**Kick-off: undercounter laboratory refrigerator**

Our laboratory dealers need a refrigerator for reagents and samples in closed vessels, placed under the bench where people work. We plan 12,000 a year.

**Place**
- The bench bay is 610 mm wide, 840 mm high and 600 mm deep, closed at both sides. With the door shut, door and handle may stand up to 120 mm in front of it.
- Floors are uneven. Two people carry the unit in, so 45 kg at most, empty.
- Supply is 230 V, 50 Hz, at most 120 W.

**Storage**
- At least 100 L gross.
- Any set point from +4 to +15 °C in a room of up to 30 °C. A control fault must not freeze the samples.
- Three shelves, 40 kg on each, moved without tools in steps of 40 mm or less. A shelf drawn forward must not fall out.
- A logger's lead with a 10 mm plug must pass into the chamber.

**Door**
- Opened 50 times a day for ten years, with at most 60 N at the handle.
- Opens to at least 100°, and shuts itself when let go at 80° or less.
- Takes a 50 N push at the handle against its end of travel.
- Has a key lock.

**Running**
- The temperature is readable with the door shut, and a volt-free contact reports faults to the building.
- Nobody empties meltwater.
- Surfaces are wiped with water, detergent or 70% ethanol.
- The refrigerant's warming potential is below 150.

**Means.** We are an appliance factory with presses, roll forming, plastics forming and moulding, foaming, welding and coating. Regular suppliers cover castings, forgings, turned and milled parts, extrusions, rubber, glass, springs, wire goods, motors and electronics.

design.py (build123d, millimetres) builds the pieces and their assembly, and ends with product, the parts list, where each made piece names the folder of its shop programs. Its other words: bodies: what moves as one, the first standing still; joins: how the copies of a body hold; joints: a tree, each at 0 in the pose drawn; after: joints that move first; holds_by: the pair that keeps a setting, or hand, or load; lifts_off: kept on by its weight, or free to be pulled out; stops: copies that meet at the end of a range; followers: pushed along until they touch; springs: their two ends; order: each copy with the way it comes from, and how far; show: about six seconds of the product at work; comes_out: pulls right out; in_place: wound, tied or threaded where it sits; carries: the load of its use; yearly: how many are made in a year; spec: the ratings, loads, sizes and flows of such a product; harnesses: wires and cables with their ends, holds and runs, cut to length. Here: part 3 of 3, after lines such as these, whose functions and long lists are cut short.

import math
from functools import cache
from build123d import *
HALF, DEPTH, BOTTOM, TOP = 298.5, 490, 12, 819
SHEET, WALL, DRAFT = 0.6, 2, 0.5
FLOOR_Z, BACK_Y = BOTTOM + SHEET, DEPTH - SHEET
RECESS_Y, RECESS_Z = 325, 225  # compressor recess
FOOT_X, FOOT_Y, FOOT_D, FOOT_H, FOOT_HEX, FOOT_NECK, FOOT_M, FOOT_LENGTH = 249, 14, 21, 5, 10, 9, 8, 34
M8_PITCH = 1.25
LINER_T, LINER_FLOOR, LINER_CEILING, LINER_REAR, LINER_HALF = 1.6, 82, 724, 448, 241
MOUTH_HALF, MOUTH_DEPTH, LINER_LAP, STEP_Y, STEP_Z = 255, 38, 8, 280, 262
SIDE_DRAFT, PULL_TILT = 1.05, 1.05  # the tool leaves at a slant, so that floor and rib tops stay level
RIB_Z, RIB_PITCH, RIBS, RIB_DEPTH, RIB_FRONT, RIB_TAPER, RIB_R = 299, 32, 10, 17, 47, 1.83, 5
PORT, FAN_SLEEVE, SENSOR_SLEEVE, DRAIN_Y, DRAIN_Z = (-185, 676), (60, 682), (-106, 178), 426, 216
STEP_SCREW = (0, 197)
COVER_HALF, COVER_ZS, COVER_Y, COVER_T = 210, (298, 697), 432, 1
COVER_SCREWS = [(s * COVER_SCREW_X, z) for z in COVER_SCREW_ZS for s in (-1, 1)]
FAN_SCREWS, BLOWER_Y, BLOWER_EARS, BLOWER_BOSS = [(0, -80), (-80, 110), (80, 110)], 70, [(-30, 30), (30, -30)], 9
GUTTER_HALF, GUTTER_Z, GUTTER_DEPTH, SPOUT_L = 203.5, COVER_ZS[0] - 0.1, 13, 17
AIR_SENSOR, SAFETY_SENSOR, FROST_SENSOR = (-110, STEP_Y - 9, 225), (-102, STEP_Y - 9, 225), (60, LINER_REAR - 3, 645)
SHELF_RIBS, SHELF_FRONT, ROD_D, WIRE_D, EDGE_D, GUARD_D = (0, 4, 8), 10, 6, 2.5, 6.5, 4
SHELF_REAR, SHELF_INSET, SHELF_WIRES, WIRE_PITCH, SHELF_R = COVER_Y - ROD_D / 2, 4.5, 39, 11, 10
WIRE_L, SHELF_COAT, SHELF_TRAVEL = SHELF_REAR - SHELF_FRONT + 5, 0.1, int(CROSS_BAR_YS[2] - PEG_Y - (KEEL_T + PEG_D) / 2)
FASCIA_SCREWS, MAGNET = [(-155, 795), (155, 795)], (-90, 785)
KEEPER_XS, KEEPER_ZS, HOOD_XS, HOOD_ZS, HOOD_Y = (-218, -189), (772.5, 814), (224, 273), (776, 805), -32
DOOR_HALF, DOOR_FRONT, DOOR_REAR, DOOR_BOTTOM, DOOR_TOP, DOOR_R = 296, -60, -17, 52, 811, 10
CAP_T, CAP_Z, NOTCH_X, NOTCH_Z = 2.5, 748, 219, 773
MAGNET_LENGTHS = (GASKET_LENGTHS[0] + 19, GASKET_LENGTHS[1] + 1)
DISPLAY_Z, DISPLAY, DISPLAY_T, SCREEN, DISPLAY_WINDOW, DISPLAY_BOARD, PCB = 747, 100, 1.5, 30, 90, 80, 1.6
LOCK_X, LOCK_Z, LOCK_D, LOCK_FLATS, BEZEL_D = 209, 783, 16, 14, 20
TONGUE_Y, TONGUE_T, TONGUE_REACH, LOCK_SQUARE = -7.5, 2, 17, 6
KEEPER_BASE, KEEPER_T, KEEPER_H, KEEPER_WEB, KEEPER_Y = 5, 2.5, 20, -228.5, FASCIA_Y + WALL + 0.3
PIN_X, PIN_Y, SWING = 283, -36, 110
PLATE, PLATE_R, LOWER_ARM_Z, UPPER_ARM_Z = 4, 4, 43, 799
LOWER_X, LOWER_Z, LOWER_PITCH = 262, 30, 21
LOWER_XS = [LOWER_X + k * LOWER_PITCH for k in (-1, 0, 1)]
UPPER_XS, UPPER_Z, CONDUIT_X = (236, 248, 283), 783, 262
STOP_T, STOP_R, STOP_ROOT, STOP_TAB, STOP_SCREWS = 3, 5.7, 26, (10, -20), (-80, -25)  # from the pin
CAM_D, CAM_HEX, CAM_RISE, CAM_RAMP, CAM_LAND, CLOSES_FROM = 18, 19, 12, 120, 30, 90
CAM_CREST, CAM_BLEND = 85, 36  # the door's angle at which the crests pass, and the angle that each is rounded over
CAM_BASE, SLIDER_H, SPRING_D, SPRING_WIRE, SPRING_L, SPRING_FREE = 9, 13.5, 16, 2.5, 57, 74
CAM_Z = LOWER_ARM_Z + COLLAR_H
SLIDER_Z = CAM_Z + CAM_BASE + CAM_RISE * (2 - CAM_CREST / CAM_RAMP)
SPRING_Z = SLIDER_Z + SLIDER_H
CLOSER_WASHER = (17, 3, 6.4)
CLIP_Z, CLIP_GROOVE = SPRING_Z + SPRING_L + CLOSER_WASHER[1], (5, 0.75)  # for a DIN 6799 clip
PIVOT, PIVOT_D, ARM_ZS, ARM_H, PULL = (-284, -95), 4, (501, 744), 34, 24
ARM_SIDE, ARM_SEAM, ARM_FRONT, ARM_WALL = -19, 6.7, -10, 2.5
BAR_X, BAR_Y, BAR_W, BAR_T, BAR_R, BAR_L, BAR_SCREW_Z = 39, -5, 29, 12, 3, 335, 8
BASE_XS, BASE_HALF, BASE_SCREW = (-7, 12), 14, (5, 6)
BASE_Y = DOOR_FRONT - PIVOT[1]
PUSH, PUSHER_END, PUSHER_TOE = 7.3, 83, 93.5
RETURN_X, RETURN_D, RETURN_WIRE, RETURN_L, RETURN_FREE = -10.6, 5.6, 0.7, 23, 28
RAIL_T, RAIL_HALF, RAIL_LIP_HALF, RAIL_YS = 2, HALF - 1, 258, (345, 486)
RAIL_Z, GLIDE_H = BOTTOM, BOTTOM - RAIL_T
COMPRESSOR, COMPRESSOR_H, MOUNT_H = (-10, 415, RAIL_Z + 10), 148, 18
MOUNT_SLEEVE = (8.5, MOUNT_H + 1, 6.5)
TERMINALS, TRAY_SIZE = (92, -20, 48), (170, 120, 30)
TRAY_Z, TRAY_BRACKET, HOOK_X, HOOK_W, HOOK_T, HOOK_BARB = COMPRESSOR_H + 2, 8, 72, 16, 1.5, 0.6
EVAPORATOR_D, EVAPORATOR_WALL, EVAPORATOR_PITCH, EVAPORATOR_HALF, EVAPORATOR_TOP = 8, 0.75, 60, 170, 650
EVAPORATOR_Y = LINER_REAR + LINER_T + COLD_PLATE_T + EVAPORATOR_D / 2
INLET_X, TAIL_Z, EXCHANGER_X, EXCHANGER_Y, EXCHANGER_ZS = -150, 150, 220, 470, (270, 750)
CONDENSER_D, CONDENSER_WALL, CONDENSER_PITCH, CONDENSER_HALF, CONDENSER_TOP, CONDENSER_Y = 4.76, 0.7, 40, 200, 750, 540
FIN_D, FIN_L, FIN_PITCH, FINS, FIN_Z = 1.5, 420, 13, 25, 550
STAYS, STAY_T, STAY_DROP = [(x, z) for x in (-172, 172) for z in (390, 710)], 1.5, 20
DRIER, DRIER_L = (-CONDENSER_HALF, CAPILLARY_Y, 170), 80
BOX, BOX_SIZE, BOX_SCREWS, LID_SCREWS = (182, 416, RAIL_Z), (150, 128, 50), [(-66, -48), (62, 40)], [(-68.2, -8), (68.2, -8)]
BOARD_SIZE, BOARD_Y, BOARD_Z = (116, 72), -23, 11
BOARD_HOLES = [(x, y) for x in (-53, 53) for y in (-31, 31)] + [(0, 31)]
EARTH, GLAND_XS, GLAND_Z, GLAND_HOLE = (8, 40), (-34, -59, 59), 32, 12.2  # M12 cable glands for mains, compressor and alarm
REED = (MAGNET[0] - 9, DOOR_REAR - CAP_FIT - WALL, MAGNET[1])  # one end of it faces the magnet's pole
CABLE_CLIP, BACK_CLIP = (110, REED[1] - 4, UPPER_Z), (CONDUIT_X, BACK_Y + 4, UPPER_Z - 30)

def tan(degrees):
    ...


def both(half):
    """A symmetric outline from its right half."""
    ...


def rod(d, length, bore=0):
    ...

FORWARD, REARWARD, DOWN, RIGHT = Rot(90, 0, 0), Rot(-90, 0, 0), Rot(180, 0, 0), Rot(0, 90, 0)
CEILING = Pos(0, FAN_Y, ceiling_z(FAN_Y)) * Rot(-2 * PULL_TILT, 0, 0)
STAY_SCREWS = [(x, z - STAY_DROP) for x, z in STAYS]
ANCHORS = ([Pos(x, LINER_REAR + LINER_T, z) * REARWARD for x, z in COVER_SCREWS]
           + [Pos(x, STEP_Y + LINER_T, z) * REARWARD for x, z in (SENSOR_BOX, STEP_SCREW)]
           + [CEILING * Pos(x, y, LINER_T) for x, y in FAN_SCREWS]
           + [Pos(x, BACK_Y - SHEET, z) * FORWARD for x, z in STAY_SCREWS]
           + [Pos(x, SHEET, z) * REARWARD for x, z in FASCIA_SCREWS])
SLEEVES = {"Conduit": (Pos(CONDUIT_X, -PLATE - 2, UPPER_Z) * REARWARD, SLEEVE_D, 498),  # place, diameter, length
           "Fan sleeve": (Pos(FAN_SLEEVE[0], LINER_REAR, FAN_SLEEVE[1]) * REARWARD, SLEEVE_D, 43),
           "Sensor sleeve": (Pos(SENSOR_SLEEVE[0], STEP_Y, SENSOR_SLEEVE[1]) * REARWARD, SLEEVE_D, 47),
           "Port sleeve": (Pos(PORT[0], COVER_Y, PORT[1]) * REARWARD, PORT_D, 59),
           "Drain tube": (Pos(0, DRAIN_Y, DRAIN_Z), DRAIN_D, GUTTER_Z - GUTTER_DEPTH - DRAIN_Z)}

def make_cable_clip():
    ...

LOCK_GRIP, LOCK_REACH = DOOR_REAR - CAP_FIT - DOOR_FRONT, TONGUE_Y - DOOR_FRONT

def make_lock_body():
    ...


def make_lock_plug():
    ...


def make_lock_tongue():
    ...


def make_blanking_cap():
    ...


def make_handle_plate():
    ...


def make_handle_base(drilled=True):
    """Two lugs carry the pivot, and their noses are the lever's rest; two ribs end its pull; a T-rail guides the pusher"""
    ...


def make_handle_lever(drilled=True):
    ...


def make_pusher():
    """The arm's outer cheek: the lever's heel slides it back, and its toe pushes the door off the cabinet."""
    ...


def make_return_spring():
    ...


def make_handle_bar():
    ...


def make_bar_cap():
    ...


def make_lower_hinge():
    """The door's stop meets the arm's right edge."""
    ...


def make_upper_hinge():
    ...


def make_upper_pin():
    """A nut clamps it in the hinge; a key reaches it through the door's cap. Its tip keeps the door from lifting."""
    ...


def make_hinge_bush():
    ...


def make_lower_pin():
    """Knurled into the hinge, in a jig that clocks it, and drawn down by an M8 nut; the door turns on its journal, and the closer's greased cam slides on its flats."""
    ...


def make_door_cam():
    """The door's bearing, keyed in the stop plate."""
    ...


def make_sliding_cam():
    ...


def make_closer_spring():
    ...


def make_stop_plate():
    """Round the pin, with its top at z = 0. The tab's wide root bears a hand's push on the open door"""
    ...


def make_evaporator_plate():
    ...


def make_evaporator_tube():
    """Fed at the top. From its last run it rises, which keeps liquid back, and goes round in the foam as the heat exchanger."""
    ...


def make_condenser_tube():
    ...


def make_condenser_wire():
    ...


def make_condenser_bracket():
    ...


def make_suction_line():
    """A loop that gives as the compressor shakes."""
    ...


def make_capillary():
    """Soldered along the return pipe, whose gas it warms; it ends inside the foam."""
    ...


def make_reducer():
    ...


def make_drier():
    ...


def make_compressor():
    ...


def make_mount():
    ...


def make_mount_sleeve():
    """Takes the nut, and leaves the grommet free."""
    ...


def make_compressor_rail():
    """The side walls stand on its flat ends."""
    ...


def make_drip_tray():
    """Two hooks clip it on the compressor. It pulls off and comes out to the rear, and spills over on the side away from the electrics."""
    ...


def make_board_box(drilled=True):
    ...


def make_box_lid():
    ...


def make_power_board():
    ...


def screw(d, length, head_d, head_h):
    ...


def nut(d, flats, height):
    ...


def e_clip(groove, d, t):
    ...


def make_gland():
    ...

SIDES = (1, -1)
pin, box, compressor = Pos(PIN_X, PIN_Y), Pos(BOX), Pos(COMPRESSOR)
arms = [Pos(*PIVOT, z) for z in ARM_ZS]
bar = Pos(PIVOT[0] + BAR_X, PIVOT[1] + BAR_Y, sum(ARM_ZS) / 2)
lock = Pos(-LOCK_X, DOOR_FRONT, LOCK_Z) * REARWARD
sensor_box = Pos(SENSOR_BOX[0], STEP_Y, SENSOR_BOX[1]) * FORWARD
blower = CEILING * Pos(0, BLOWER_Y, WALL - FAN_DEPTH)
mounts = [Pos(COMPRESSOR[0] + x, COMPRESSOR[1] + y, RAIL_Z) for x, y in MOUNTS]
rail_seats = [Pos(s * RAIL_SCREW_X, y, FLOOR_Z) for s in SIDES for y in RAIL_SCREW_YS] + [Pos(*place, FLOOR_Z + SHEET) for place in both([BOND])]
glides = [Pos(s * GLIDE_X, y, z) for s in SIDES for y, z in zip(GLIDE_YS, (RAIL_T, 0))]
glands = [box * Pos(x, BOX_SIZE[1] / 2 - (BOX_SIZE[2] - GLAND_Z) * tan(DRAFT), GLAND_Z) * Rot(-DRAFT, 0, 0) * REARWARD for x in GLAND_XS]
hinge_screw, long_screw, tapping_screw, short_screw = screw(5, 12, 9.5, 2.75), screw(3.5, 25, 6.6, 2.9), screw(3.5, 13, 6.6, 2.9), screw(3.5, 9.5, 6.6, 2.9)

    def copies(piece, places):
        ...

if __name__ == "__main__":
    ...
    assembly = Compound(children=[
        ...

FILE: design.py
        *copies(make_cable_clip(), [Pos(CABLE_CLIP), Pos(BACK_CLIP) * RIGHT * DOWN]),  # Cable clip
        lock * make_lock_body(),  # Lock body-1
        lock * make_lock_plug(),  # Lock plug-1
        lock * Pos(0, 0, LOCK_GRIP) * Rot(0, 0, 90) * e_clip(12, 23, 1.3),  # Lock clip-1
        lock * Pos(0, 0, LOCK_REACH) * make_lock_tongue(),  # Lock tongue-1
        Pos(LOCK_X, DOOR_FRONT, LOCK_Z) * FORWARD * make_blanking_cap(),  # Blanking cap-1
        *copies(make_handle_plate(), [arm * Pos(BASE_SCREW[0], BASE_Y + SHEET) * REARWARD for arm in arms]),  # Handle plate
        *copies(make_handle_base(), arms),  # Handle base
        *copies(make_handle_lever(), arms),  # Handle lever
        *copies(make_pusher(), arms),  # Pusher
        *copies(make_return_spring(), [arm * Pos(RETURN_X, ARM_SEAM + ARM_WALL) * REARWARD for arm in arms]),  # Return spring
        *copies(rod(PIVOT_D, ARM_H), [arm * Pos(0, 0, -ARM_H / 2) for arm in arms]),  # Pivot pin
        bar * make_handle_bar(),  # Handle bar-1
        *copies(make_bar_cap(), [bar * end * Pos(0, 0, BAR_L / 2) for end in (Location(), DOWN)]),  # Bar cap
        Location() * make_lower_hinge(),  # Lower hinge-1
        Location() * make_upper_hinge(),  # Upper hinge-1
        pin * Pos(0, 0, LOWER_ARM_Z) * make_lower_pin(),  # Lower pin-1
        pin * Pos(0, 0, LOWER_ARM_Z - PLATE) * DOWN * nut(8, 13, 4),  # Pin nut-1
        pin * Pos(0, 0, UPPER_ARM_Z) * make_upper_pin(),  # Upper pin-1
        pin * Pos(0, 0, UPPER_ARM_Z - PLATE) * DOWN * nut(8, 13, 6.8),  # Upper nut-1
        pin * Pos(0, 0, NOTCH_Z) * make_hinge_bush(),  # Hinge bush-1
        pin * Pos(0, 0, CAM_Z) * make_door_cam(),  # Door cam-1
        pin * Pos(0, 0, SLIDER_Z) * make_sliding_cam(),  # Sliding cam-1
        pin * Pos(0, 0, SPRING_Z) * make_closer_spring(),  # Closer spring-1
        pin * Pos(0, 0, SPRING_Z + SPRING_L) * rod(*CLOSER_WASHER),  # Closer washer-1
        pin * Pos(0, 0, CLIP_Z) * e_clip(5, 11, 0.7),  # Closer clip-1
        pin * Pos(0, 0, DOOR_BOTTOM) * make_stop_plate(),  # Stop plate-1
        Pos(0, LINER_REAR + LINER_T) * make_evaporator_plate(),  # Evaporator plate-1
        Location() * make_evaporator_tube(),  # Evaporator tube-1
        Pos(INLET_X - 3, EVAPORATOR_Y, EVAPORATOR_TOP) * RIGHT * make_reducer(),  # Reducer-1
        Location() * make_suction_line(),  # Suction line-1
        Location() * make_capillary(),  # Capillary-1
        Pos(DRIER) * make_drier(),  # Drier-1
        Location() * make_condenser_tube(),  # Condenser tube-1
        *copies(make_condenser_wire(), [Pos((k - FINS // 2) * FIN_PITCH, CONDENSER_Y + s * (CONDENSER_D + FIN_D) / 2, FIN_Z - FIN_L / 2)
                                        for s in SIDES for k in range(FINS)]),  # Condenser wire
        *copies(make_condenser_bracket(), [Pos(x, BACK_Y, z) for x, z in STAYS]),  # Condenser bracket
        Pos(0, 0, GLIDE_H) * make_compressor_rail(),  # Compressor rail-1
        compressor * make_compressor(),  # Compressor-1
        *copies(make_mount(), mounts),  # Mount
        *copies(make_mount_sleeve(), mounts),  # Mount sleeve
        *copies(rod(6, 30), [mount * Pos(0, 0, -RAIL_T) for mount in mounts]),  # Mount stud
        *copies(rod(18, 1.6, 6.4), [mount * Pos(0, 0, MOUNT_SLEEVE[1]) for mount in mounts]),  # Mount washer
        *copies(nut(6, 10, 7), [mount * Pos(0, 0, MOUNT_SLEEVE[1] + 1.6) for mount in mounts]),  # Mount nut
        compressor * Pos(0, 0, TRAY_Z) * make_drip_tray(),  # Drip tray-1
        box * make_board_box(),  # Board box-1
        box * Pos(0, 0, BOX_SIZE[2]) * make_box_lid(),  # Box lid-1
        box * Pos(0, BOARD_Y, BOARD_Z) * make_power_board(),  # Power board-1
        box * Pos(*EARTH, -RAIL_T) * rod(4, 20),  # Earth stud-1
        *copies(nut(4, 7, 3.2), [box * Pos(*EARTH, z) for z in (0, 4.1)]),  # Earth nut
        box * Pos(*EARTH, 8.2) * nut(4, 7, 5),  # Earth lock nut-1
        *copies(make_gland(), glands),  # Cord gland
        *copies(nut(12, 18, 6), [gland * Pos(0, 0, -WALL - 6) for gland in glands]),  # Gland nut
        *copies(hinge_screw, [Pos(x, -PLATE, z) * FORWARD for xs, z in ((LOWER_XS, LOWER_Z), (UPPER_XS, UPPER_Z)) for x in xs]),  # Hinge screw
        *copies(hinge_screw, [Pos(-x, -KEEPER_BASE, UPPER_Z) * FORWARD for x in UPPER_XS[:2]]),  # Keeper screw
        *copies(screw(4, 10, 7.6, 2.2), [arm * Pos(BASE_SCREW[0], BASE_Y - 3, s * BASE_SCREW[1]) * FORWARD for arm in arms for s in SIDES]),  # Base screw
        lock * Pos(0, 0, LOCK_REACH + TONGUE_T) * screw(4, 8, 7.6, 2.2),  # Tongue screw-1
        *copies(short_screw, [arm * Pos(BAR_X, BAR_Y + BAR_T / 2 + ARM_WALL, s * BAR_SCREW_Z) * REARWARD for arm in arms for s in SIDES]),  # Bar screw
        *copies(short_screw, [box * Pos(x, y, WALL) for x, y in BOX_SCREWS]),  # Box screw
        *copies(hinge_screw, [pin * Pos(x, 0, DOOR_BOTTOM - STOP_T) * DOWN for x in STOP_SCREWS]),  # Stop screw
        *copies(screw(4.2, 9.5, 8, 3.5), [glide * Pos(0, 0, GLIDE_H - 3) * DOWN for glide in glides]),  # Glide screw
        *copies(rod(8, 0.5, 4.3), rail_seats),  # Rail washer
        *copies(screw(4.2, 9.5, 8, 3.5), [seat * Pos(0, 0, 0.5) for seat in rail_seats]),  # Rail screw
        *copies(long_screw, [Pos(x, COVER_Y, z) * FORWARD for x, z in COVER_SCREWS]),  # Cover screw
        *copies(tapping_screw, [sensor_box * Pos(0, 0, WALL), Pos(STEP_SCREW[0], STEP_Y, STEP_SCREW[1]) * FORWARD]),  # Step screw
        *copies(tapping_screw, [CEILING * Pos(x, y, -WALL) * DOWN for x, y in FAN_SCREWS]),  # Ceiling screw
        *copies(tapping_screw, [Pos(x, BACK_Y + STAY_T, z) * REARWARD for x, z in STAY_SCREWS]),  # Condenser screw
        *copies(tapping_screw, [Pos(x, -WALL, z) * FORWARD for x, z in FASCIA_SCREWS]),  # Fascia screw
        *copies(screw(2.9, 9.5, 5.5, 2.4), [blower * Pos(x, y, BLOWER_BOSS + 2) for x, y in BLOWER_EARS]),  # Blower screw
        *copies(screw(2.9, 9.5, 5.5, 2.4), [box * Pos(x, y + BOARD_Y, BOARD_Z + PCB) for x, y in BOARD_HOLES]),  # Board screw
        *copies(screw(2.9, 9.5, 5.5, 2.4), [box * Pos(x, y, BOX_SIZE[2] + WALL) for x, y in LID_SCREWS]),  # Lid screw
    ])


def each(name, count=2, first=1):
    return [f"{name}-{k}" for k in range(first, first + count)]


def joined(how, base, *others):
    return [[other, base, how] for other in others]


def put(way, travel, *names):
    return {"put": list(names), "from": way, "travel": travel}


def first(*names):
    return {"put": list(names)}


def group(name, *steps):
    return {"group": name, "steps": list(steps)}


ABOVE, BELOW, FRONT, REAR, LEFT_SIDE, RIGHT_SIDE = [0, 0, 1], [0, 0, -1], [0, -1, 0], [0, 1, 0], [-1, 0, 0], [1, 0, 0]
OVER_CEILING = [0, tan(2 * PULL_TILT), 1]
UNDER_CEILING = [-v for v in OVER_CEILING]
PAINT, WHITE, BLACK = "#e9ebec paint", "#e9ebec plastic", "black plastic"
MADE = {
    ("galvanised steel DX51D", PAINT): "Right side, Left side, Top, Plinth, Door skin",
    ("galvanised steel DX51D", "zinc steel"): "Floor, Back, Compressor rail",
    ("mild steel S235", "zinc steel"): "Lower backing, Upper backing, Handle plate, Stop backing, Mount sleeve",
    ("structural steel S355", "blackened steel"): "Lower hinge, Upper hinge",  # S355MC, which bends cold at one thickness
    ("steel C45", "blackened steel"): "Stop plate, Lock tongue",
    ("bolt steel 23MnB4", "zinc steel"): "Lower pin, Upper pin",
    ("steel DC01", "black paint"): "Condenser tube, Condenser wire, Condenser bracket",
    ("structural steel S355", PAINT): "Shelf frame, Front cross bar, Middle cross bar, Rear cross bar, Shelf wire, Shelf edge, Shelf guard",
    ("cold-heading steel C10C", "blackened steel"): "Foot",
    ("spring steel", "zinc steel"): "Closer spring, Return spring",
    ("aluminium 5052-H32", PAINT): "Evaporator cover",
    ("aluminium 1050-H14", "aluminium"): "Evaporator plate",
    ("aluminium 6063-T6", PAINT): "Handle bar",
    ("aluminium 6061-T6", "aluminium"): "Keeper",
    ("copper", "copper"): "Evaporator tube, Reducer, Suction line, Capillary",
    ("HIPS", WHITE): "Liner, Door panel, Fan housing, Sensor housing, Gutter",
    ("foam", "#e6d9a8 plastic"): "Insulation, Door core",  # rigid polyurethane of 40 g a litre
    ("ABS", WHITE): "Fascia, Bottom cap, Top cap, Anchor, Stop comb, Bar cap",
    ("ABS", BLACK): "Display housing",
    ("ABS V0", BLACK): "Board box, Box lid",
    ("PET", BLACK): "Fascia trim, Display face",
    ("PET", "black clear"): "Display film",
    ("PA6-GF30", WHITE): "Handle base, Handle lever, Pusher, Glide",
    ("acetal (POM)", "grey plastic"): "Hinge bush, Door cam",
    ("zinc", "zinc steel"): "Sliding cam",
    ("PP", WHITE): "Sensor cover, Blanking cap, Hole cover",
    ("PP", BLACK): "Drip tray",
    ("PVC", WHITE): "Conduit, Fan sleeve, Sensor sleeve, Port sleeve, Drain tube, Edge strip",
    ("TPE", WHITE): "Short gasket, Long gasket, Port plug",
    ("FR4", "green plastic"): "Power board, Display board",
}
BOUGHT = {  # hinge, keeper, stop, base and tongue screws and the pins' nuts have a thread-locking patch
    **dict.fromkeys(["Hinge screw", "Keeper screw", "Stop screw"], "ISO7380 M5x12"), "Base screw": "ISO7380 M4x10", "Tongue screw": "ISO7380 M4x8",
    "Bar screw": "TAPPING 3.5x9.5", "Box screw": "TAPPING 3.5x9.5", "Glide screw": "TAPPING 4.2x9.5", "Rail screw": "TAPPING 4.2x9.5",
    "Cover screw": "TAPPING 3.5x25", **dict.fromkeys(["Step screw", "Ceiling screw", "Condenser screw", "Fascia screw"], "TAPPING 3.5x13"),
    **dict.fromkeys(["Blower screw", "Board screw", "Lid screw"], "TAPPING 2.9x9.5"),
    "Pin nut": "ISO4035 M8", "Upper nut": "ISO4032 M8", "Closer clip": "DIN6799 5", "Lock clip": "DIN6799 12", "Switch magnet": "MAGNET 10x3",
    "Mount stud": "STUD M6x30", "Mount nut": "ISO7040 M6", "Earth stud": "STUD M4x20", "Earth nut": "ISO4032 M4",
    "Earth lock nut": "ISO10511 M4", "Cord gland": "GLAND M12", "Gland nut": "ISO4035 M12x1.5",
}
BLOWER, LOCK = "radial blower fan 75 x 15, 12 V 1.2 W", "wafer cam lock 16 x 52.5, quarter turn"
UNITS = {
    "Compressor": {"bought": "hermetic compressor R600a 230 V 80 W with starter and overload protector", "finish": "black paint", "material": "steel", "grams": 6500},
    "Cover spacer": {"bought": "self-clinching standoff 4.1 x 16, unthreaded", "finish": "stainless steel", "material": "stainless steel 304"},
    "Mount": {"bought": "compressor grommet 24 x 18", "finish": "black rubber", "material": "rubber", "grams": 7},
    "Mount washer": {"bought": "large washer DIN 9021 6.4", "finish": "zinc steel", "material": "steel"},  # wider than the holes in the compressor's foot
    "Pivot pin": {"bought": "knurled pin 4 x 34, knurl 2.5 long at one end", "finish": "zinc steel", "material": "steel"},
    # the teeth lock the screws, and earth the back, and the sides through their paint
    "Rail washer": {"bought": "serrated lock washer DIN 6798 A 4.3", "finish": "zinc steel", "material": "steel"},
    "Closer washer": {"bought": "thick washer DIN 7349 6.4", "finish": "zinc steel", "material": "steel"},
    "Drier": {"bought": "filter drier 16 x 80", "finish": "copper", "material": "copper", "grams": 22},
    "Blower": {"bought": BLOWER, "finish": BLACK, "material": "PBT-GF30", "grams": 35},
    "Blower wheel": {"bought": BLOWER, "finish": BLACK, "material": "PBT-GF30", "grams": 15},
    "Sensor": {"bought": "NTC sensor 10k, 6 x 25, with leads", "finish": WHITE, "material": "ABS", "grams": 3},
    "Reed switch": {"bought": "reed switch 23 x 14 x 6, with leads", "finish": BLACK, "material": "ABS", "grams": 3},
    "Cable clip": {"bought": "self-adhesive cable clip for 3 mm", "finish": WHITE, "material": "PA6"},
    "Screen": {"bought": "OLED display 30 x 30, I2C, 3.3 V 0.1 W", "finish": "#3c3d3f plastic", "material": "glass", "grams": 4},
    "Lock body": {"bought": LOCK, "finish": "#5c5e60 paint", "material": "zinc", "grams": 36},
    "Lock plug": {"bought": LOCK, "finish": "#5c5e60 paint", "material": "zinc", "grams": 24,
                  "threads": [{"male": False, "d": 4, "pitch": 0.7, "from": [0, 0, LOCK_REACH + TONGUE_T - 0.2], "to": [0, 0, LOCK_REACH - 9]}]},
    "Short magnet": {"bought": f"flexible magnet strip 9 x 3 x {MAGNET_LENGTHS[0]}", "finish": BLACK, "material": "rubber", "grams": 55},
    "Long magnet": {"bought": f"flexible magnet strip 9 x 3 x {MAGNET_LENGTHS[1]}", "finish": BLACK, "material": "rubber", "grams": 66},
}

SHELVES = range(1, len(SHELF_RIBS) + 1)
WIRES = {k: each("Shelf wire", SHELF_WIRES, 1 + (k - 1) * SHELF_WIRES) for k in SHELVES}
BARS = {k: [f"{place} cross bar-{k}" for place in ("Front", "Middle", "Rear")] for k in SHELVES}
GASKETS, STRIPS = each("Short gasket") + each("Long gasket"), each("Short magnet") + each("Long magnet")
TUBES = [f"{name}-1" for name in SLEEVES]
GRIP = [PIVOT[0] + BAR_X, PIVOT[1] + BAR_Y, sum(ARM_ZS) / 2]

# Wiring
BOX_TOP, MOTOR = RAIL_Z + BOX_SIZE[2], Vector(COMPRESSOR) + TERMINALS


def at_gland(k, outward):
    return list(Vector(BOX) + (GLAND_XS[k - 1], BOX_SIZE[1] / 2 + outward, GLAND_Z))


def gripped(k):
    return {"gland": {"by": f"Cord gland-{k}", "at": at_gland(k, 10), "along": FRONT}}


def in_box(x, y, down=7):
    return [BOX[0] + x, BOX[1] + y, BOX_TOP - down]


def socket(ref, board="Power board-1", **words):
    return {"board": board, "ref": ref, **words}


def lead(unit, at, out, row):
    return {"on": unit, "by": "lead", "at": list(at), "out": out, "row": row}


def earth(height, out):
    return {"on": "Earth stud-1", "by": "ring M4", "at": in_box(*EARTH, BOX_SIZE[2] - height), "out": out, "row": ABOVE}


def tape(on, at, along):
    return {"by": "tape", "on": on, "at": at, "along": along}


def down_the_back(*places):
    return {f"t{k}": tape("Back-1", [x, BACK_Y + 2, z], BELOW) for k, (x, z) in enumerate(places, 1)}


def through(sleeve, *depths):
    """Points on a sleeve's axis, measured rearward from its rear mouth."""
    place, _, length = SLEEVES[sleeve]
    return [list((place * Pos(0, 0, length + depth)).position) for depth in depths or range(-length, -9, length // 4)]


def putty(sleeve):
    return {"by": "glue", "on": f"{sleeve}-1", "at": through(sleeve, -1)[0], "along": REAR}


def sleeved(*via):
    return {"via": list(via), "cover": "grey sleeve"}


def cores(a, b, size, *nets):
    return [[net, f"{a}.{k}", f"{b}.{k}", f"{size} {colour}", amps] for k, (net, colour, amps) in enumerate(nets, 1)]


ALARM = [("ALARM_COM", "white", 0.5), ("ALARM_NC", "brown", 0.5), ("ALARM_NO", "green", 0.5)]
HARNESSES = [
    {"name": "Mains cord", "after": "Box screw-1",  # 3 m long with a moulded earthed plug; only its first 50 mm are drawn
     "ends": {"wall": {"by": "open", "at": at_gland(1, 60), "out": FRONT}, "jacket": {"by": "strip", "at": at_gland(1, -16), "along": FRONT},
              "board": socket("J1"), "earth": earth(3.2, LEFT_SIDE)},
     "holds": gripped(1),
     "runs": [["wall", 50, "gland", 26, "jacket"], ["jacket", 35, "board"], ["jacket", 60, "earth"]],
     "cables": [{"kind": "3x0.75 cable", "d": 5.9, "from": "wall", "to": "jacket", "cores": [["L", "1", "1", "brown", 2], ["N", "2", "2", "blue", 2], ["PE", "3", "3", "green-yellow", 0]]}],
     "wires": [*cores("jacket", "board", "0.75 mm2", ("L", "brown", 2), ("N", "blue", 2)), ["PE", "jacket.3", "earth.1", "0.75 mm2 green-yellow"]]},
    {"name": "Compressor", "after": "Earth nut-2",
     "ends": {"motor": lead("Compressor-1", MOTOR, REAR, ABOVE), "jacket": {"by": "strip", "at": at_gland(2, -16), "along": FRONT}, "board": socket("J2"), "earth": earth(7.3, FRONT)},
     "holds": gripped(2),
     "runs": [["motor", 180, list(MOTOR + (0, 42, 0)), list(MOTOR + (2, 110, 0)), "gland", 26, "jacket"], ["jacket", 60, "board"], ["jacket", 120, in_box(-5, 18), "earth"]],
     "cables": [{"kind": "3x0.75 cable", "d": 5.9, "from": "jacket", "to": "motor", "cores": [["L_SW", "1", "1", "brown", 2], ["N", "2", "2", "blue", 2], ["PE", "3", "3", "green-yellow", 0]]}],
     "wires": [*cores("board", "jacket", "0.75 mm2", ("L_SW", "brown", 2), ("N", "blue", 2)), ["PE", "earth.1", "jacket.3", "0.75 mm2 green-yellow"]]},
    {"name": "Alarm lead", "after": "Box screw-1",  # the volt-free contact, led out of the box; only its first 50 mm are drawn
     "ends": {"monitor": {"by": "open", "at": at_gland(3, 60), "out": FRONT}, "jacket": {"by": "strip", "at": at_gland(3, -16), "along": FRONT}, "board": socket("J7")},
     "holds": gripped(3),
     "runs": [["monitor", 50, "gland", 26, "jacket"], ["jacket", 105, in_box(56, -8, 14), "board"]],
     "cables": [{"kind": "3x0.5 cable", "d": 5.9, "from": "monitor", "to": "jacket", "cores": [[net, str(k), str(k), *rest] for k, (net, *rest) in enumerate(ALARM, 1)]}],
     "wires": cores("jacket", "board", "0.5 mm2", *ALARM)},
    {"name": "Chamber", "after": "Sensor-2",
     "ends": {"fan": lead("Blower-1", (CEILING * Pos(38, BLOWER_Y + 25, -16)).position, RIGHT_SIDE, ABOVE), "frost": lead("Sensor-2", FROST_SENSOR, ABOVE, RIGHT_SIDE),
              "drive": socket("J4", fitted_in_place=True), "input": socket("J5", fitted_in_place=True)},
     "holds": {"seal": putty("Fan sleeve"), **down_the_back((FAN_SLEEVE[0], 630), (85, 500), (110, 370), (135, 240)),
               "inlet": {"at": through("Fan sleeve", -48)[0], "along": REAR}, "fork": {"at": in_box(34, 40), "along": FRONT}},
     "runs": [["fan", 125, "inlet"], ["frost", 46, "inlet"], ["inlet", 47, "seal"],
              sleeved("seal", 68, "t1", 135, "t2", 135, "t3", 135, "t4", 262, in_box(34, 75), "fork"), ["fork", 45, "drive"], ["fork", 50, "input"]],
     "wires": cores("drive", "fan", "AWG26", ("+12V", "red", 0.1), ("FAN", "black", 0.1)) + cores("input", "frost", "AWG26", ("FROST", "white", 0.001), ("GND", "grey", 0.001))},

    {"name": "Air sensor", "after": "@sensors",
     "ends": {"probe": lead("Sensor-1", AIR_SENSOR, BELOW, RIGHT_SIDE), "safety": lead("Sensor-3", SAFETY_SENSOR, BELOW, RIGHT_SIDE), "input": socket("J6", fitted_in_place=True)},
     "holds": {"seal": putty("Sensor sleeve"), **{f"t{k}": tape("Back-1", [x, RECESS_Y + 1.5, SENSOR_SLEEVE[1]], RIGHT_SIDE) for k, x in ((1, 10), (2, 130))},
               "t3": tape("Back-1", [BOX[0] + 36, RECESS_Y + 1.5, 110], BELOW), "pair": {"at": [SENSOR_SLEEVE[0], AIR_SENSOR[1], 200], "along": BELOW}},
     "runs": [["probe", 27, "pair"], ["safety", 27, "pair"], ["pair", 77, *through("Sensor sleeve"), "seal", 128, "t1", 121, "t2", 135, "t3", 95, in_box(36, -64), "input"]],
     "wires": cores("input", "probe", "AWG26", ("AIR", "white", 0.001), ("GND", "grey", 0.001))
     + [["SAFETY", "input.3", "safety.1", "AWG26 yellow", 0.001], ["GND", "input.4", "safety.2", "AWG26 grey", 0.001]]},
    {"name": "Door", "after": "Upper pin-1",
     "ends": {"display": socket("J1", "Display board-1"), "board": socket("J3", fitted_in_place=True)},
     "holds": {"clip": {"by": "Cable clip-1", "at": list(CABLE_CLIP), "along": RIGHT_SIDE, "after": "Cable clip-1"},
               "rear": {"by": "Cable clip-2", "at": list(BACK_CLIP), "along": BELOW}, **down_the_back(*[(CONDUIT_X, z) for z in (700, 555, 410, 265)])},
     "runs": [sleeved("display", 128, [55, -35, 795], "clip", 745, [165, -28, 800], [NOTCH_X, -40, UPPER_Z + 8], [CONDUIT_X, HOOD_Y, UPPER_Z], *through("Conduit"),
                      *through("Conduit", -10, 4), "rear", 54, "t1", 146, "t2", 146, "t3", 146, "t4", 305, in_box(40, 75), in_box(40, 55), "board")],
     "wires": cores("board", "display", "AWG26 flex", ("+3V3", "red", 0.1), ("GND", "black", 0.1), ("TX", "white", 0.01), ("RX", "green", 0.01))},
    {"name": "Door switch", "after": "Reed switch-1",
     "ends": {"reed": lead("Reed switch-1", Vector(REED) + (11.5, -3, 0), RIGHT_SIDE, ABOVE), "display": socket("J2", "Display board-1")},
     "runs": [["reed", 134, "display"]],
     "wires": cores("display", "reed", "AWG26", ("DOOR", "white", 0.001), ("GND", "grey", 0.001))},
]

product = {
    "name": "Undercounter laboratory refrigerator",
    "yearly": 12000,
    "pieces": {**{name: {"folder": name.lower().replace(" ", "_"), "material": material, "finish": finish}
                  for (material, finish), names in MADE.items() for name in names.split(", ")},
               **{name: {"bought": standard} for name, standard in BOUGHT.items()}, **UNITS},
    "bodies": {
        "cabinet": [],
        "door": ["Door skin-1", "Bottom cap-1", "Top cap-1", "Door core-1", "Door panel-1", *GASKETS, *STRIPS, "Display housing-1", "Display face-1", "Screen-1",
                 "Display film-1", "Display board-1", "Reed switch-1", "Cable clip-1", "Lock body-1", "Lock clip-1", "Blanking cap-1", *each("Handle plate"), *each("Handle base"), *each("Base screw", 4),
                 "Hinge bush-1", "Door cam-1", "Stop backing-1", "Stop plate-1", *each("Stop screw")],
        "handle": ["Handle bar-1", *each("Handle lever"), *each("Bar cap"), *each("Bar screw", 4), *each("Pivot pin")],
        **{f"pusher {k}": [f"Pusher-{k}", f"Return spring-{k}"] for k in (1, 2)}, "closer": ["Sliding cam-1"], "fan": ["Blower wheel-1"],
        "lock": ["Lock plug-1", "Lock tongue-1", "Tongue screw-1"], **{f"foot {k}": [f"Foot-{k}"] for k in (1, 2)},
        **{f"shelf {k}": [f"Shelf frame-{k}", f"Shelf edge-{k}", f"Shelf guard-{k}", *BARS[k], *WIRES[k]] for k in SHELVES},
    },
    "joins": [
        # the foam bonds all that it touches; seams and plates are stuck on before it
        *joined("glue", "Insulation-1", "Right side-1", "Left side-1", "Top-1", "Plinth-1", "Floor-1", "Back-1", "Liner-1", *each("Lower backing"), *each("Upper backing"), *TUBES),
        *joined("glue", "Right side-1", "Top-1", "Floor-1", "Back-1", "Liner-1", "Lower backing-1", "Upper backing-1"),
        *joined("glue", "Left side-1", "Top-1", "Floor-1", "Back-1", "Liner-1", "Lower backing-2", "Upper backing-2"),
        *joined("glue", "Floor-1", *each("Lower backing")), *joined("glue", "Plinth-1", *each("Lower backing"), "Edge strip-1"),
        *joined("glue", "Insulation-1", *each("Anchor", len(ANCHORS)), *each("Stop comb")), *joined("glue", "Liner-1", "Evaporator plate-1", "Sensor-2"),
        *joined("glue", "Top-1", *each("Upper backing")), *joined("glue", "Sensor housing-1", "Sensor-1", "Sensor-3"),
        *joined("glue", "Evaporator plate-1", "Evaporator tube-1"),  # bedded in heat paste under aluminium tape
        *joined("glue", "Liner-1", "Gutter-1"),  # a bead of neutral silicone under the lip seals it
        *joined("glue", "Fascia-1", "Fascia trim-1", "Switch magnet-1"),
        *joined("glue", "Door core-1", "Door skin-1", "Bottom cap-1", "Top cap-1", "Door panel-1", "Stop backing-1"), *joined("glue", "Display face-1", "Display film-1"),
        *joined("glue", "Door skin-1", "Door panel-1", "Bottom cap-1", "Top cap-1", "Display housing-1", "Display face-1", *each("Handle plate")),
        *joined("glue", "Display board-1", "Display face-1", "Screen-1"),  # the screen's ribbon, soldered to the board, is not drawn
        *joined("glue", "Top cap-1", "Reed switch-1", "Cable clip-1"), *joined("glue", "Back-1", "Cable clip-2"),
        *joined("press", "Door panel-1", *GASKETS),  # the barbed foot wedges between the groove's two walls
        *[[a, b, "weld"] for a in GASKETS[:2] for b in GASKETS[2:]],  # hot-plate welded mitres
        *joined("press", "Compressor rail-1", *each("Mount stud", 4), "Earth stud-1"), *joined("press", "Evaporator cover-1", *each("Cover spacer")),  # self-clinching
        *joined("glue", "Handle bar-1", *each("Bar cap")),
        *[[f"Pivot pin-{k}", f"Handle lever-{k}", "press"] for k in (1, 2)],
        ["Lower pin-1", "Lower hinge-1", "press"],  # the knurl only keeps it from turning; collar and nut hold it square
        ["Drip tray-1", "Compressor-1", "snap"], ["Hinge bush-1", "Top cap-1", "rests"], ["Port plug-1", "Port sleeve-1", "press"],
        ["Blanking cap-1", "Door skin-1", "snap"], ["Hole cover-1", "Lower backing-2", "press"], ["Sensor cover-1", "Sensor housing-1", "snap"],
        # resistance welds
        *joined("weld", "Condenser tube-1", *each("Condenser wire", 2 * FINS), *each("Condenser bracket", 4)),
        *[join for k in SHELVES for join in joined("weld", f"Shelf frame-{k}", *BARS[k], *WIRES[k], f"Shelf guard-{k}")],
        *[join for k in SHELVES for rod_name in (f"Shelf edge-{k}", *BARS[k]) for join in joined("weld", rod_name, *WIRES[k])],
        # brazed with a torch, not soft-soldered; the circuit is then evacuated and charged with R600a
        *joined("solder", "Compressor-1", "Suction line-1", "Condenser tube-1"), *joined("solder", "Evaporator tube-1", "Suction line-1", "Reducer-1", "Capillary-1"),
        *joined("solder", "Drier-1", "Condenser tube-1", "Capillary-1"), *joined("solder", "Reducer-1", "Capillary-1"),
    ],
    "joints": [
        # the cams hold the door only beyond CLOSES_FROM, and shut it from there
        {"name": "door", "type": "hinge", "on": "cabinet", "moves": "door", "at": [PIN_X, PIN_Y, CAM_Z], "axis": ABOVE, "range": [0, SWING], "holds_by": ["Sliding cam-1", "Door cam-1"]},
        {"name": "closer", "type": "slide", "on": "cabinet", "moves": "closer", "at": [PIN_X, PIN_Y, SLIDER_Z], "axis": ABOVE, "range": [0, CAM_RISE * CAM_CREST / CAM_RAMP]},
        # nothing moves first: the pull itself opens the door by that degree, through the pushers
        {"name": "handle", "type": "hinge", "on": "door", "moves": "handle", "at": [*PIVOT, ARM_ZS[0]], "axis": BELOW, "range": [0, PULL], "after": {"door": 1}},
        *[{"name": f"pusher {k}", "type": "slide", "on": "door", "moves": f"pusher {k}", "at": [PIVOT[0] + RETURN_X, PIVOT[1], z], "axis": REAR, "range": [0, PUSH]}
          for k, z in enumerate(ARM_ZS, 1)],
        # its wafers hold it at both ends; they and the key are not drawn
        {"name": "lock", "type": "hinge", "on": "door", "moves": "lock", "at": [-LOCK_X, DOOR_FRONT, LOCK_Z], "axis": FRONT, "range": [0, 90], "holds_by": ["Lock plug-1", "Lock body-1"]},
        {"name": "fan", "type": "hinge", "on": "cabinet", "moves": "fan", "at": (CEILING * Pos(0, BLOWER_Y)).position, "axis": OVER_CEILING},
        # a foot jacks its corner of the cabinet up, by 12 mm with all of the backing's thread engaged
        *[{"name": f"foot {k}", "type": "screw", "on": "cabinet", "moves": f"foot {k}", "at": [x, y, FLOOR_Z], "axis": BELOW, "pitch": M8_PITCH,
           "range": [0, 360 * round((FOOT_LENGTH - FLOOR_Z) / M8_PITCH)], "comes_out": True} for k, (x, y) in enumerate(both([(FOOT_X, FOOT_Y)]), 1)],
        # a shelf comes out when its rear is lifted halfway, between the pegs
        *[{"name": f"shelf {k}", "type": "slide", "on": "cabinet", "moves": f"shelf {k}", "at": [0, SHELF_FRONT, RIB_Z + rib * RIB_PITCH], "axis": FRONT,
           "range": [0, SHELF_TRAVEL], "after": {"door": SWING}, "lifts_off": True} for k, rib in enumerate(SHELF_RIBS, 1)],
    ],
    "stops": [{"joint": "door", "at": 0, "between": ["Long gasket-2", "Left side-1"]}, {"joint": "door", "at": SWING, "between": ["Stop plate-1", "Lower hinge-1"]},
              *[{"joint": "handle", "at": at, "between": ["Handle lever-1", "Handle base-1"]} for at in (0, PULL)],
              *[{"joint": f"shelf {k}", "at": 0, "between": [f"Shelf frame-{k}", "Evaporator cover-1"]} for k in SHELVES],
              *[{"joint": f"shelf {k}", "at": SHELF_TRAVEL, "between": [f"Rear cross bar-{k}", "Stop comb-1"]} for k in SHELVES]],
    "followers": [{"joint": "closer", "between": ["Sliding cam-1", "Door cam-1"], "toward": -1},
                  *[{"joint": f"pusher {k}", "between": [f"Pusher-{k}", f"Handle lever-{k}"], "toward": -1} for k in (1, 2)]],
    "springs": [{"copy": "Closer spring-1", "from": ["closer", [PIN_X, PIN_Y, SPRING_Z]], "to": ["cabinet", [PIN_X, PIN_Y, SPRING_Z + SPRING_L]]},
                *[{"copy": f"Return spring-{k}", "from": [f"pusher {k}", [PIVOT[0] + RETURN_X, PIVOT[1] + ARM_SEAM + ARM_WALL, z]],
                   "to": ["door", [PIVOT[0] + RETURN_X, PIVOT[1] + ARM_SEAM + ARM_WALL + RETURN_L, z]]} for k, z in enumerate(ARM_ZS, 1)]],
    "order": [
        group("evaporator", first("Evaporator tube-1"), put(LEFT_SIDE, 100, "Reducer-1"), {"put": ["Capillary-1"], "path": [[-16, 0, 0], [0, -40, 0]]}),
        group("tub", first("Liner-1"), put(REAR, 200, *each("Anchor", 6), "Evaporator plate-1"), put(OVER_CEILING, 50, *each("Anchor", 3, 7)), put(REAR, 50, "@evaporator"),
              put(RIGHT_SIDE, 40, "Stop comb-1"), put(LEFT_SIDE, 40, "Stop comb-2"), put(BELOW, 830, "Back-1"), put(ABOVE, 480, *each("Anchor", 4, 10))),
        group("roof", first("Top-1"), put(BELOW, 100, *each("Upper backing"), *each("Anchor", 2, 14))),
        first("Floor-1"), put(ABOVE, 60, *each("Lower backing")), put(FRONT, 20, "Plinth-1"), put(BELOW, 10, "Edge strip-1"), put(ABOVE, 100, "@tub"), put(ABOVE, 120, "@roof"),
        put(RIGHT_SIDE, 60, "Right side-1"), put(LEFT_SIDE, 60, "Left side-1"), put(REAR, 520, *TUBES[:4]), put(BELOW, 300, "Drain tube-1"),
        put(BELOW, 220, "Suction line-1"), {"put": ["Insulation-1"], "in_place": "poured"}, put(BELOW, 40, *each("Foot")),
        group("compressor", first("Compressor-1"), put(BELOW, 30, *each("Mount", 4))),
        group("machine", first("Compressor rail-1"), put(BELOW, 40, *each("Mount stud", 4), "Earth stud-1"), put(ABOVE, 40, *each("Mount sleeve", 4)), put(ABOVE, 40, "@compressor"),
              {"put": each("Mount washer", 4), "from": ABOVE, "travel": 12}, {"put": each("Mount nut", 4), "from": ABOVE, "travel": 12}, put(ABOVE, 30, "Earth nut-1")),
        put(REAR, 180, "@machine"),
        *[{"put": each(name, 2, k), "path": [[0, 0, 30], [x, 0, 0], [0, 150, 0]]} for name in ("Rail washer", "Rail screw") for k, x in ((1, -25), (3, 25))],
        *[{"put": each(name, 2, 5), "path": [[0, 0, 30], [0, 150, 0]]} for name in ("Rail washer", "Rail screw")],  # on the back's earth tabs
        put(BELOW, 30, *each("Glide", 4)), put(BELOW, 30, *each("Glide screw", 4)),
        group("condenser", first("Condenser tube-1"), put(REAR, 20, *each("Condenser wire", FINS)), put(FRONT, 90, *each("Condenser wire", FINS, FINS + 1), *each("Condenser bracket", 4))),
        {"put": ["Drier-1"], "path": [[0, 0, 12], [0, 100, 0]]}, {"put": ["@condenser"], "path": [[0, 0, 12], [0, 120, 0]]}, put(REAR, 80, *each("Condenser screw", 4)),
        {"put": ["Drip tray-1"], "path": [[0, 0, TRAY_BRACKET + 4], [0, 220, 0]]},
        group("box", first("Board box-1"), put(REAR, 20, *each("Cord gland", 3)), {"put": each("Gland nut", 3), "path": [[0, -8, 0], [0, 0, 50]]},
              put(ABOVE, 60, "Power board-1"), put(ABOVE, 60, *each("Board screw", 5))),
        {"put": ["@box"], "path": [[0, 0, 20], [0, 220, 0]]}, put(ABOVE, 70, *each("Box screw")), put(ABOVE, 70, "Earth nut-2"), put(ABOVE, 70, "Earth lock nut-1"),
        {"put": ["Gutter-1"], "path": [[0, 0, 4.3], [0, -480, 0]]}, put(FRONT, 480, "Sensor-2"),
        group("sensors", first("Sensor housing-1"), put(REAR, 20, "Sensor-1", "Sensor-3")),
        group("fan", first("Fan housing-1"), put(OVER_CEILING, 40, "Blower-1", "Blower wheel-1"), put(OVER_CEILING, 40, *each("Blower screw"))),
        group("cover", first("Evaporator cover-1"), put(FRONT, 20, *each("Cover spacer"))), put(FRONT, 480, "@sensors"), put(FRONT, 480, "@cover"),
        {"put": ["@fan"], "path": [[0, 0, -10], [0, -480, 0]]}, put(UNDER_CEILING, 50, *each("Ceiling screw", 3)),
        put(FRONT, 480, *each("Cover screw", 4), *each("Step screw")), put(FRONT, 300, "Sensor cover-1"), put(REAR, 30, "Port plug-1", "Cable clip-2"),
        *[step for k in SHELVES for step in (
            group(f"shelf {k}", first(f"Shelf frame-{k}"), put(ABOVE, 20, *BARS[k]), put(ABOVE, 20, *WIRES[k]), put(ABOVE, 20, f"Shelf edge-{k}", f"Shelf guard-{k}")),
            {"put": [f"@shelf {k}"], "path": [[0, 2 - SHELF_TRAVEL, 0], [0, 0, 4], [0, -325, 0]]})],
        put(FRONT, 30, "Upper hinge-1", "Keeper-1", "Hole cover-1"), put(FRONT, 60, *each("Hinge screw", 3, 4), *each("Keeper screw")),
        group("fascia", first("Fascia-1"), put(REAR, 30, "Switch magnet-1")),
        put(FRONT, 60, "@fascia"), put(FRONT, 40, *each("Fascia screw")), put(FRONT, 40, "Fascia trim-1"),
        *[group(seal, first(seal), put(way, 700, strip_name)) for seal, strip_name, way in zip(GASKETS, STRIPS, (RIGHT_SIDE, RIGHT_SIDE, ABOVE, ABOVE))],
        group("gasket", first("@Short gasket-1"), put(RIGHT_SIDE, 40, "@Long gasket-1"), put(LEFT_SIDE, 40, "@Long gasket-2"), put(BELOW, 40, "@Short gasket-2")),
        group("display", first("Display board-1"), put(FRONT, 10, "Screen-1"), put(FRONT, 10, "Display face-1"), put(FRONT, 10, "Display film-1")),
        *[group(f"arm {k}", first(f"Handle base-{k}"), put(FRONT, 50, f"Return spring-{k}"), {"put": [f"Pusher-{k}"], "path": [[0, -13, 0], [-30, 0, 0]]}) for k in (1, 2)],
        group("handle", first("Handle bar-1"), put(ABOVE, 10, "Bar cap-1"), put(BELOW, 10, "Bar cap-2"), put(REAR, 30, *each("Handle lever")), put(REAR, 20, *each("Bar screw", 4))),
        group("closer", first("Lower hinge-1"), put(ABOVE, 20, "Lower pin-1"), put(BELOW, 20, "Pin nut-1"), put(ABOVE, 110, "Door cam-1"), put(ABOVE, 110, "Sliding cam-1"),
              put(ABOVE, 110, "Closer spring-1"), put(ABOVE, 20, "Closer washer-1"), put(LEFT_SIDE, 20, "Closer clip-1")),
        group("door", first("Door skin-1"), put(REAR, 60, *each("Handle plate"), "Display housing-1"),
              group("bottom cap", first("Bottom cap-1"), put(ABOVE, 20, "Stop backing-1")), put(BELOW, 110, "@bottom cap"),
              group("top cap", first("Top cap-1"), put(FRONT, 50, "Reed switch-1", "Cable clip-1"), {"put": ["Hinge bush-1"], "path": [[0, 0, 17], [40, 0, 0]]}), put(ABOVE, 80, "@top cap"),
              put(REAR, 20, "Door panel-1"), {"put": ["Door core-1"], "in_place": "poured"}, put(REAR, 20, "@gasket"),
              put(FRONT, 60, "Lock body-1", "Lock plug-1"), put(ABOVE, 45, "Lock clip-1"), put(REAR, 20, "Lock tongue-1"), put(REAR, 30, "Tongue screw-1"), put(FRONT, 10, "Blanking cap-1"),
              put(LEFT_SIDE, 40, "@arm 1"), put(LEFT_SIDE, 40, "@arm 2"), put(FRONT, 60, *each("Base screw", 4)), put(FRONT, 30, "@handle"), put(ABOVE, 40, *each("Pivot pin")),
              put(BELOW, 20, "Stop plate-1"), put(BELOW, 40, *each("Stop screw")), put(BELOW, 130, "@closer")),
        put(FRONT, 80, "@door"), put(FRONT, 80, *each("Hinge screw")), put(RIGHT_SIDE, 30, "Upper nut-1"), put(ABOVE, 70, "Upper pin-1"), put(FRONT, 40, "@display"),
        {"put": ["Hinge screw-3"], "path": [[0, -45, 0], [0, 0, -40]]},  # driven straight, under the pin, once the door has swung its stop aside
        {"put": ["Box lid-1"], "path": [[0, 0, 20], [0, 220, 0]]}, put(ABOVE, 20, *each("Lid screw")),
    ],
    "show": [{"light": True, "seconds": 0.4}, {"move": {"handle": PULL, "door": 1}, "seconds": 0.5}, {"move": {"door": SWING, "handle": 0}, "seconds": 1.5},
             {"move": {"shelf 2": SHELF_TRAVEL}, "seconds": 0.8}, {"move": {"shelf 2": 0}, "seconds": 0.8}, {"move": {"door": 0}, "seconds": 1.5},
             {"move": {"lock": 90, "fan": 720}, "seconds": 0.6}],
    "carries": [{"on": WIRES[k], "newtons": 441} for k in SHELVES],
    "harnesses": HARNESSES,
    "spec": {
        "size": [2 * HALF, None, TOP], "grams": 37000, "volts": 230, "watts": 100, "range_c": [3, 16],
        "wetted": ["Liner-1", "Door panel-1", "Gutter-1", "Drain tube-1", "Drip tray-1", "Shelf wire-1"], "meets": ["water", "ethanol"],
        "flows": [{"of": "water", "bar": 0, "in": [0, DRAIN_Y, GUTTER_Z - GUTTER_DEPTH - 1], "out": [0, DRAIN_Y, DRAIN_Z + 3], "bore": 5}],
        "work": [{"drive": "handle", "by": "hand", "out": "pusher 1", "travel": 7, "newtons": 60}],
        "acts": [
            {"act": "unlock", "joint": "lock", "from": 90, "to": 0, "grip": "Lock plug-1", "at": [-LOCK_X, DOOR_FRONT - 2, LOCK_Z], "hold": "Floor-1",
             "by": ["a bought latch, turned by its key", "grease"], "curve": [[90, 120], [80, 60], [10, 60], [0, 120]], "source": "worked"},
            {"act": "pull the handle", "joint": "handle", "from": 0, "to": PULL, "grip": "Handle bar-1", "at": GRIP, "hold": "Floor-1",
             "by": [*each("Return spring"), "suction"], "curve": [[0, 6], [6, 8], [10, 28], [16, 13], [PULL, 15]], "source": "worked"},
            {"act": "door", "joint": "door", "from": 0, "to": SWING, "grip": "Handle bar-1", "at": GRIP, "hold": "Floor-1", "by": ["Closer spring-1", *STRIPS, "suction", "grease"],
             "curve": [[0, 40], [0.5, 12], [2, 3.5], [CAM_CREST - CAM_BLEND, 4.6], [CLOSES_FROM, 2.5], [SWING, 1.5]], "source": "worked"},
            {"act": "drawer", "joint": "shelf 2", "from": 0, "to": SHELF_TRAVEL, "grip": "Shelf edge-2", "at": [0, SHELF_FRONT, RIB_Z + SHELF_RIBS[1] * RIB_PITCH + ROD_D + EDGE_D], "hold": "Floor-1",
             "by": [["Shelf frame-2", "Liner-1"]], "curve": [[0, 5], [5, 4], [SHELF_TRAVEL, 4]], "source": "worked"},
            {"act": "let it swing shut", "joint": "door", "from": SWING, "to": 0, "grip": "Handle bar-1", "at": GRIP, "hold": "Floor-1", "by": ["Closer spring-1", ["Sliding cam-1", "Door cam-1"], "grease"],
             "curve": [[SWING, 0.5], [CLOSES_FROM, -0.4], [CAM_CREST - CAM_BLEND, -1.5], [0, -1]], "source": "worked"}]},
}
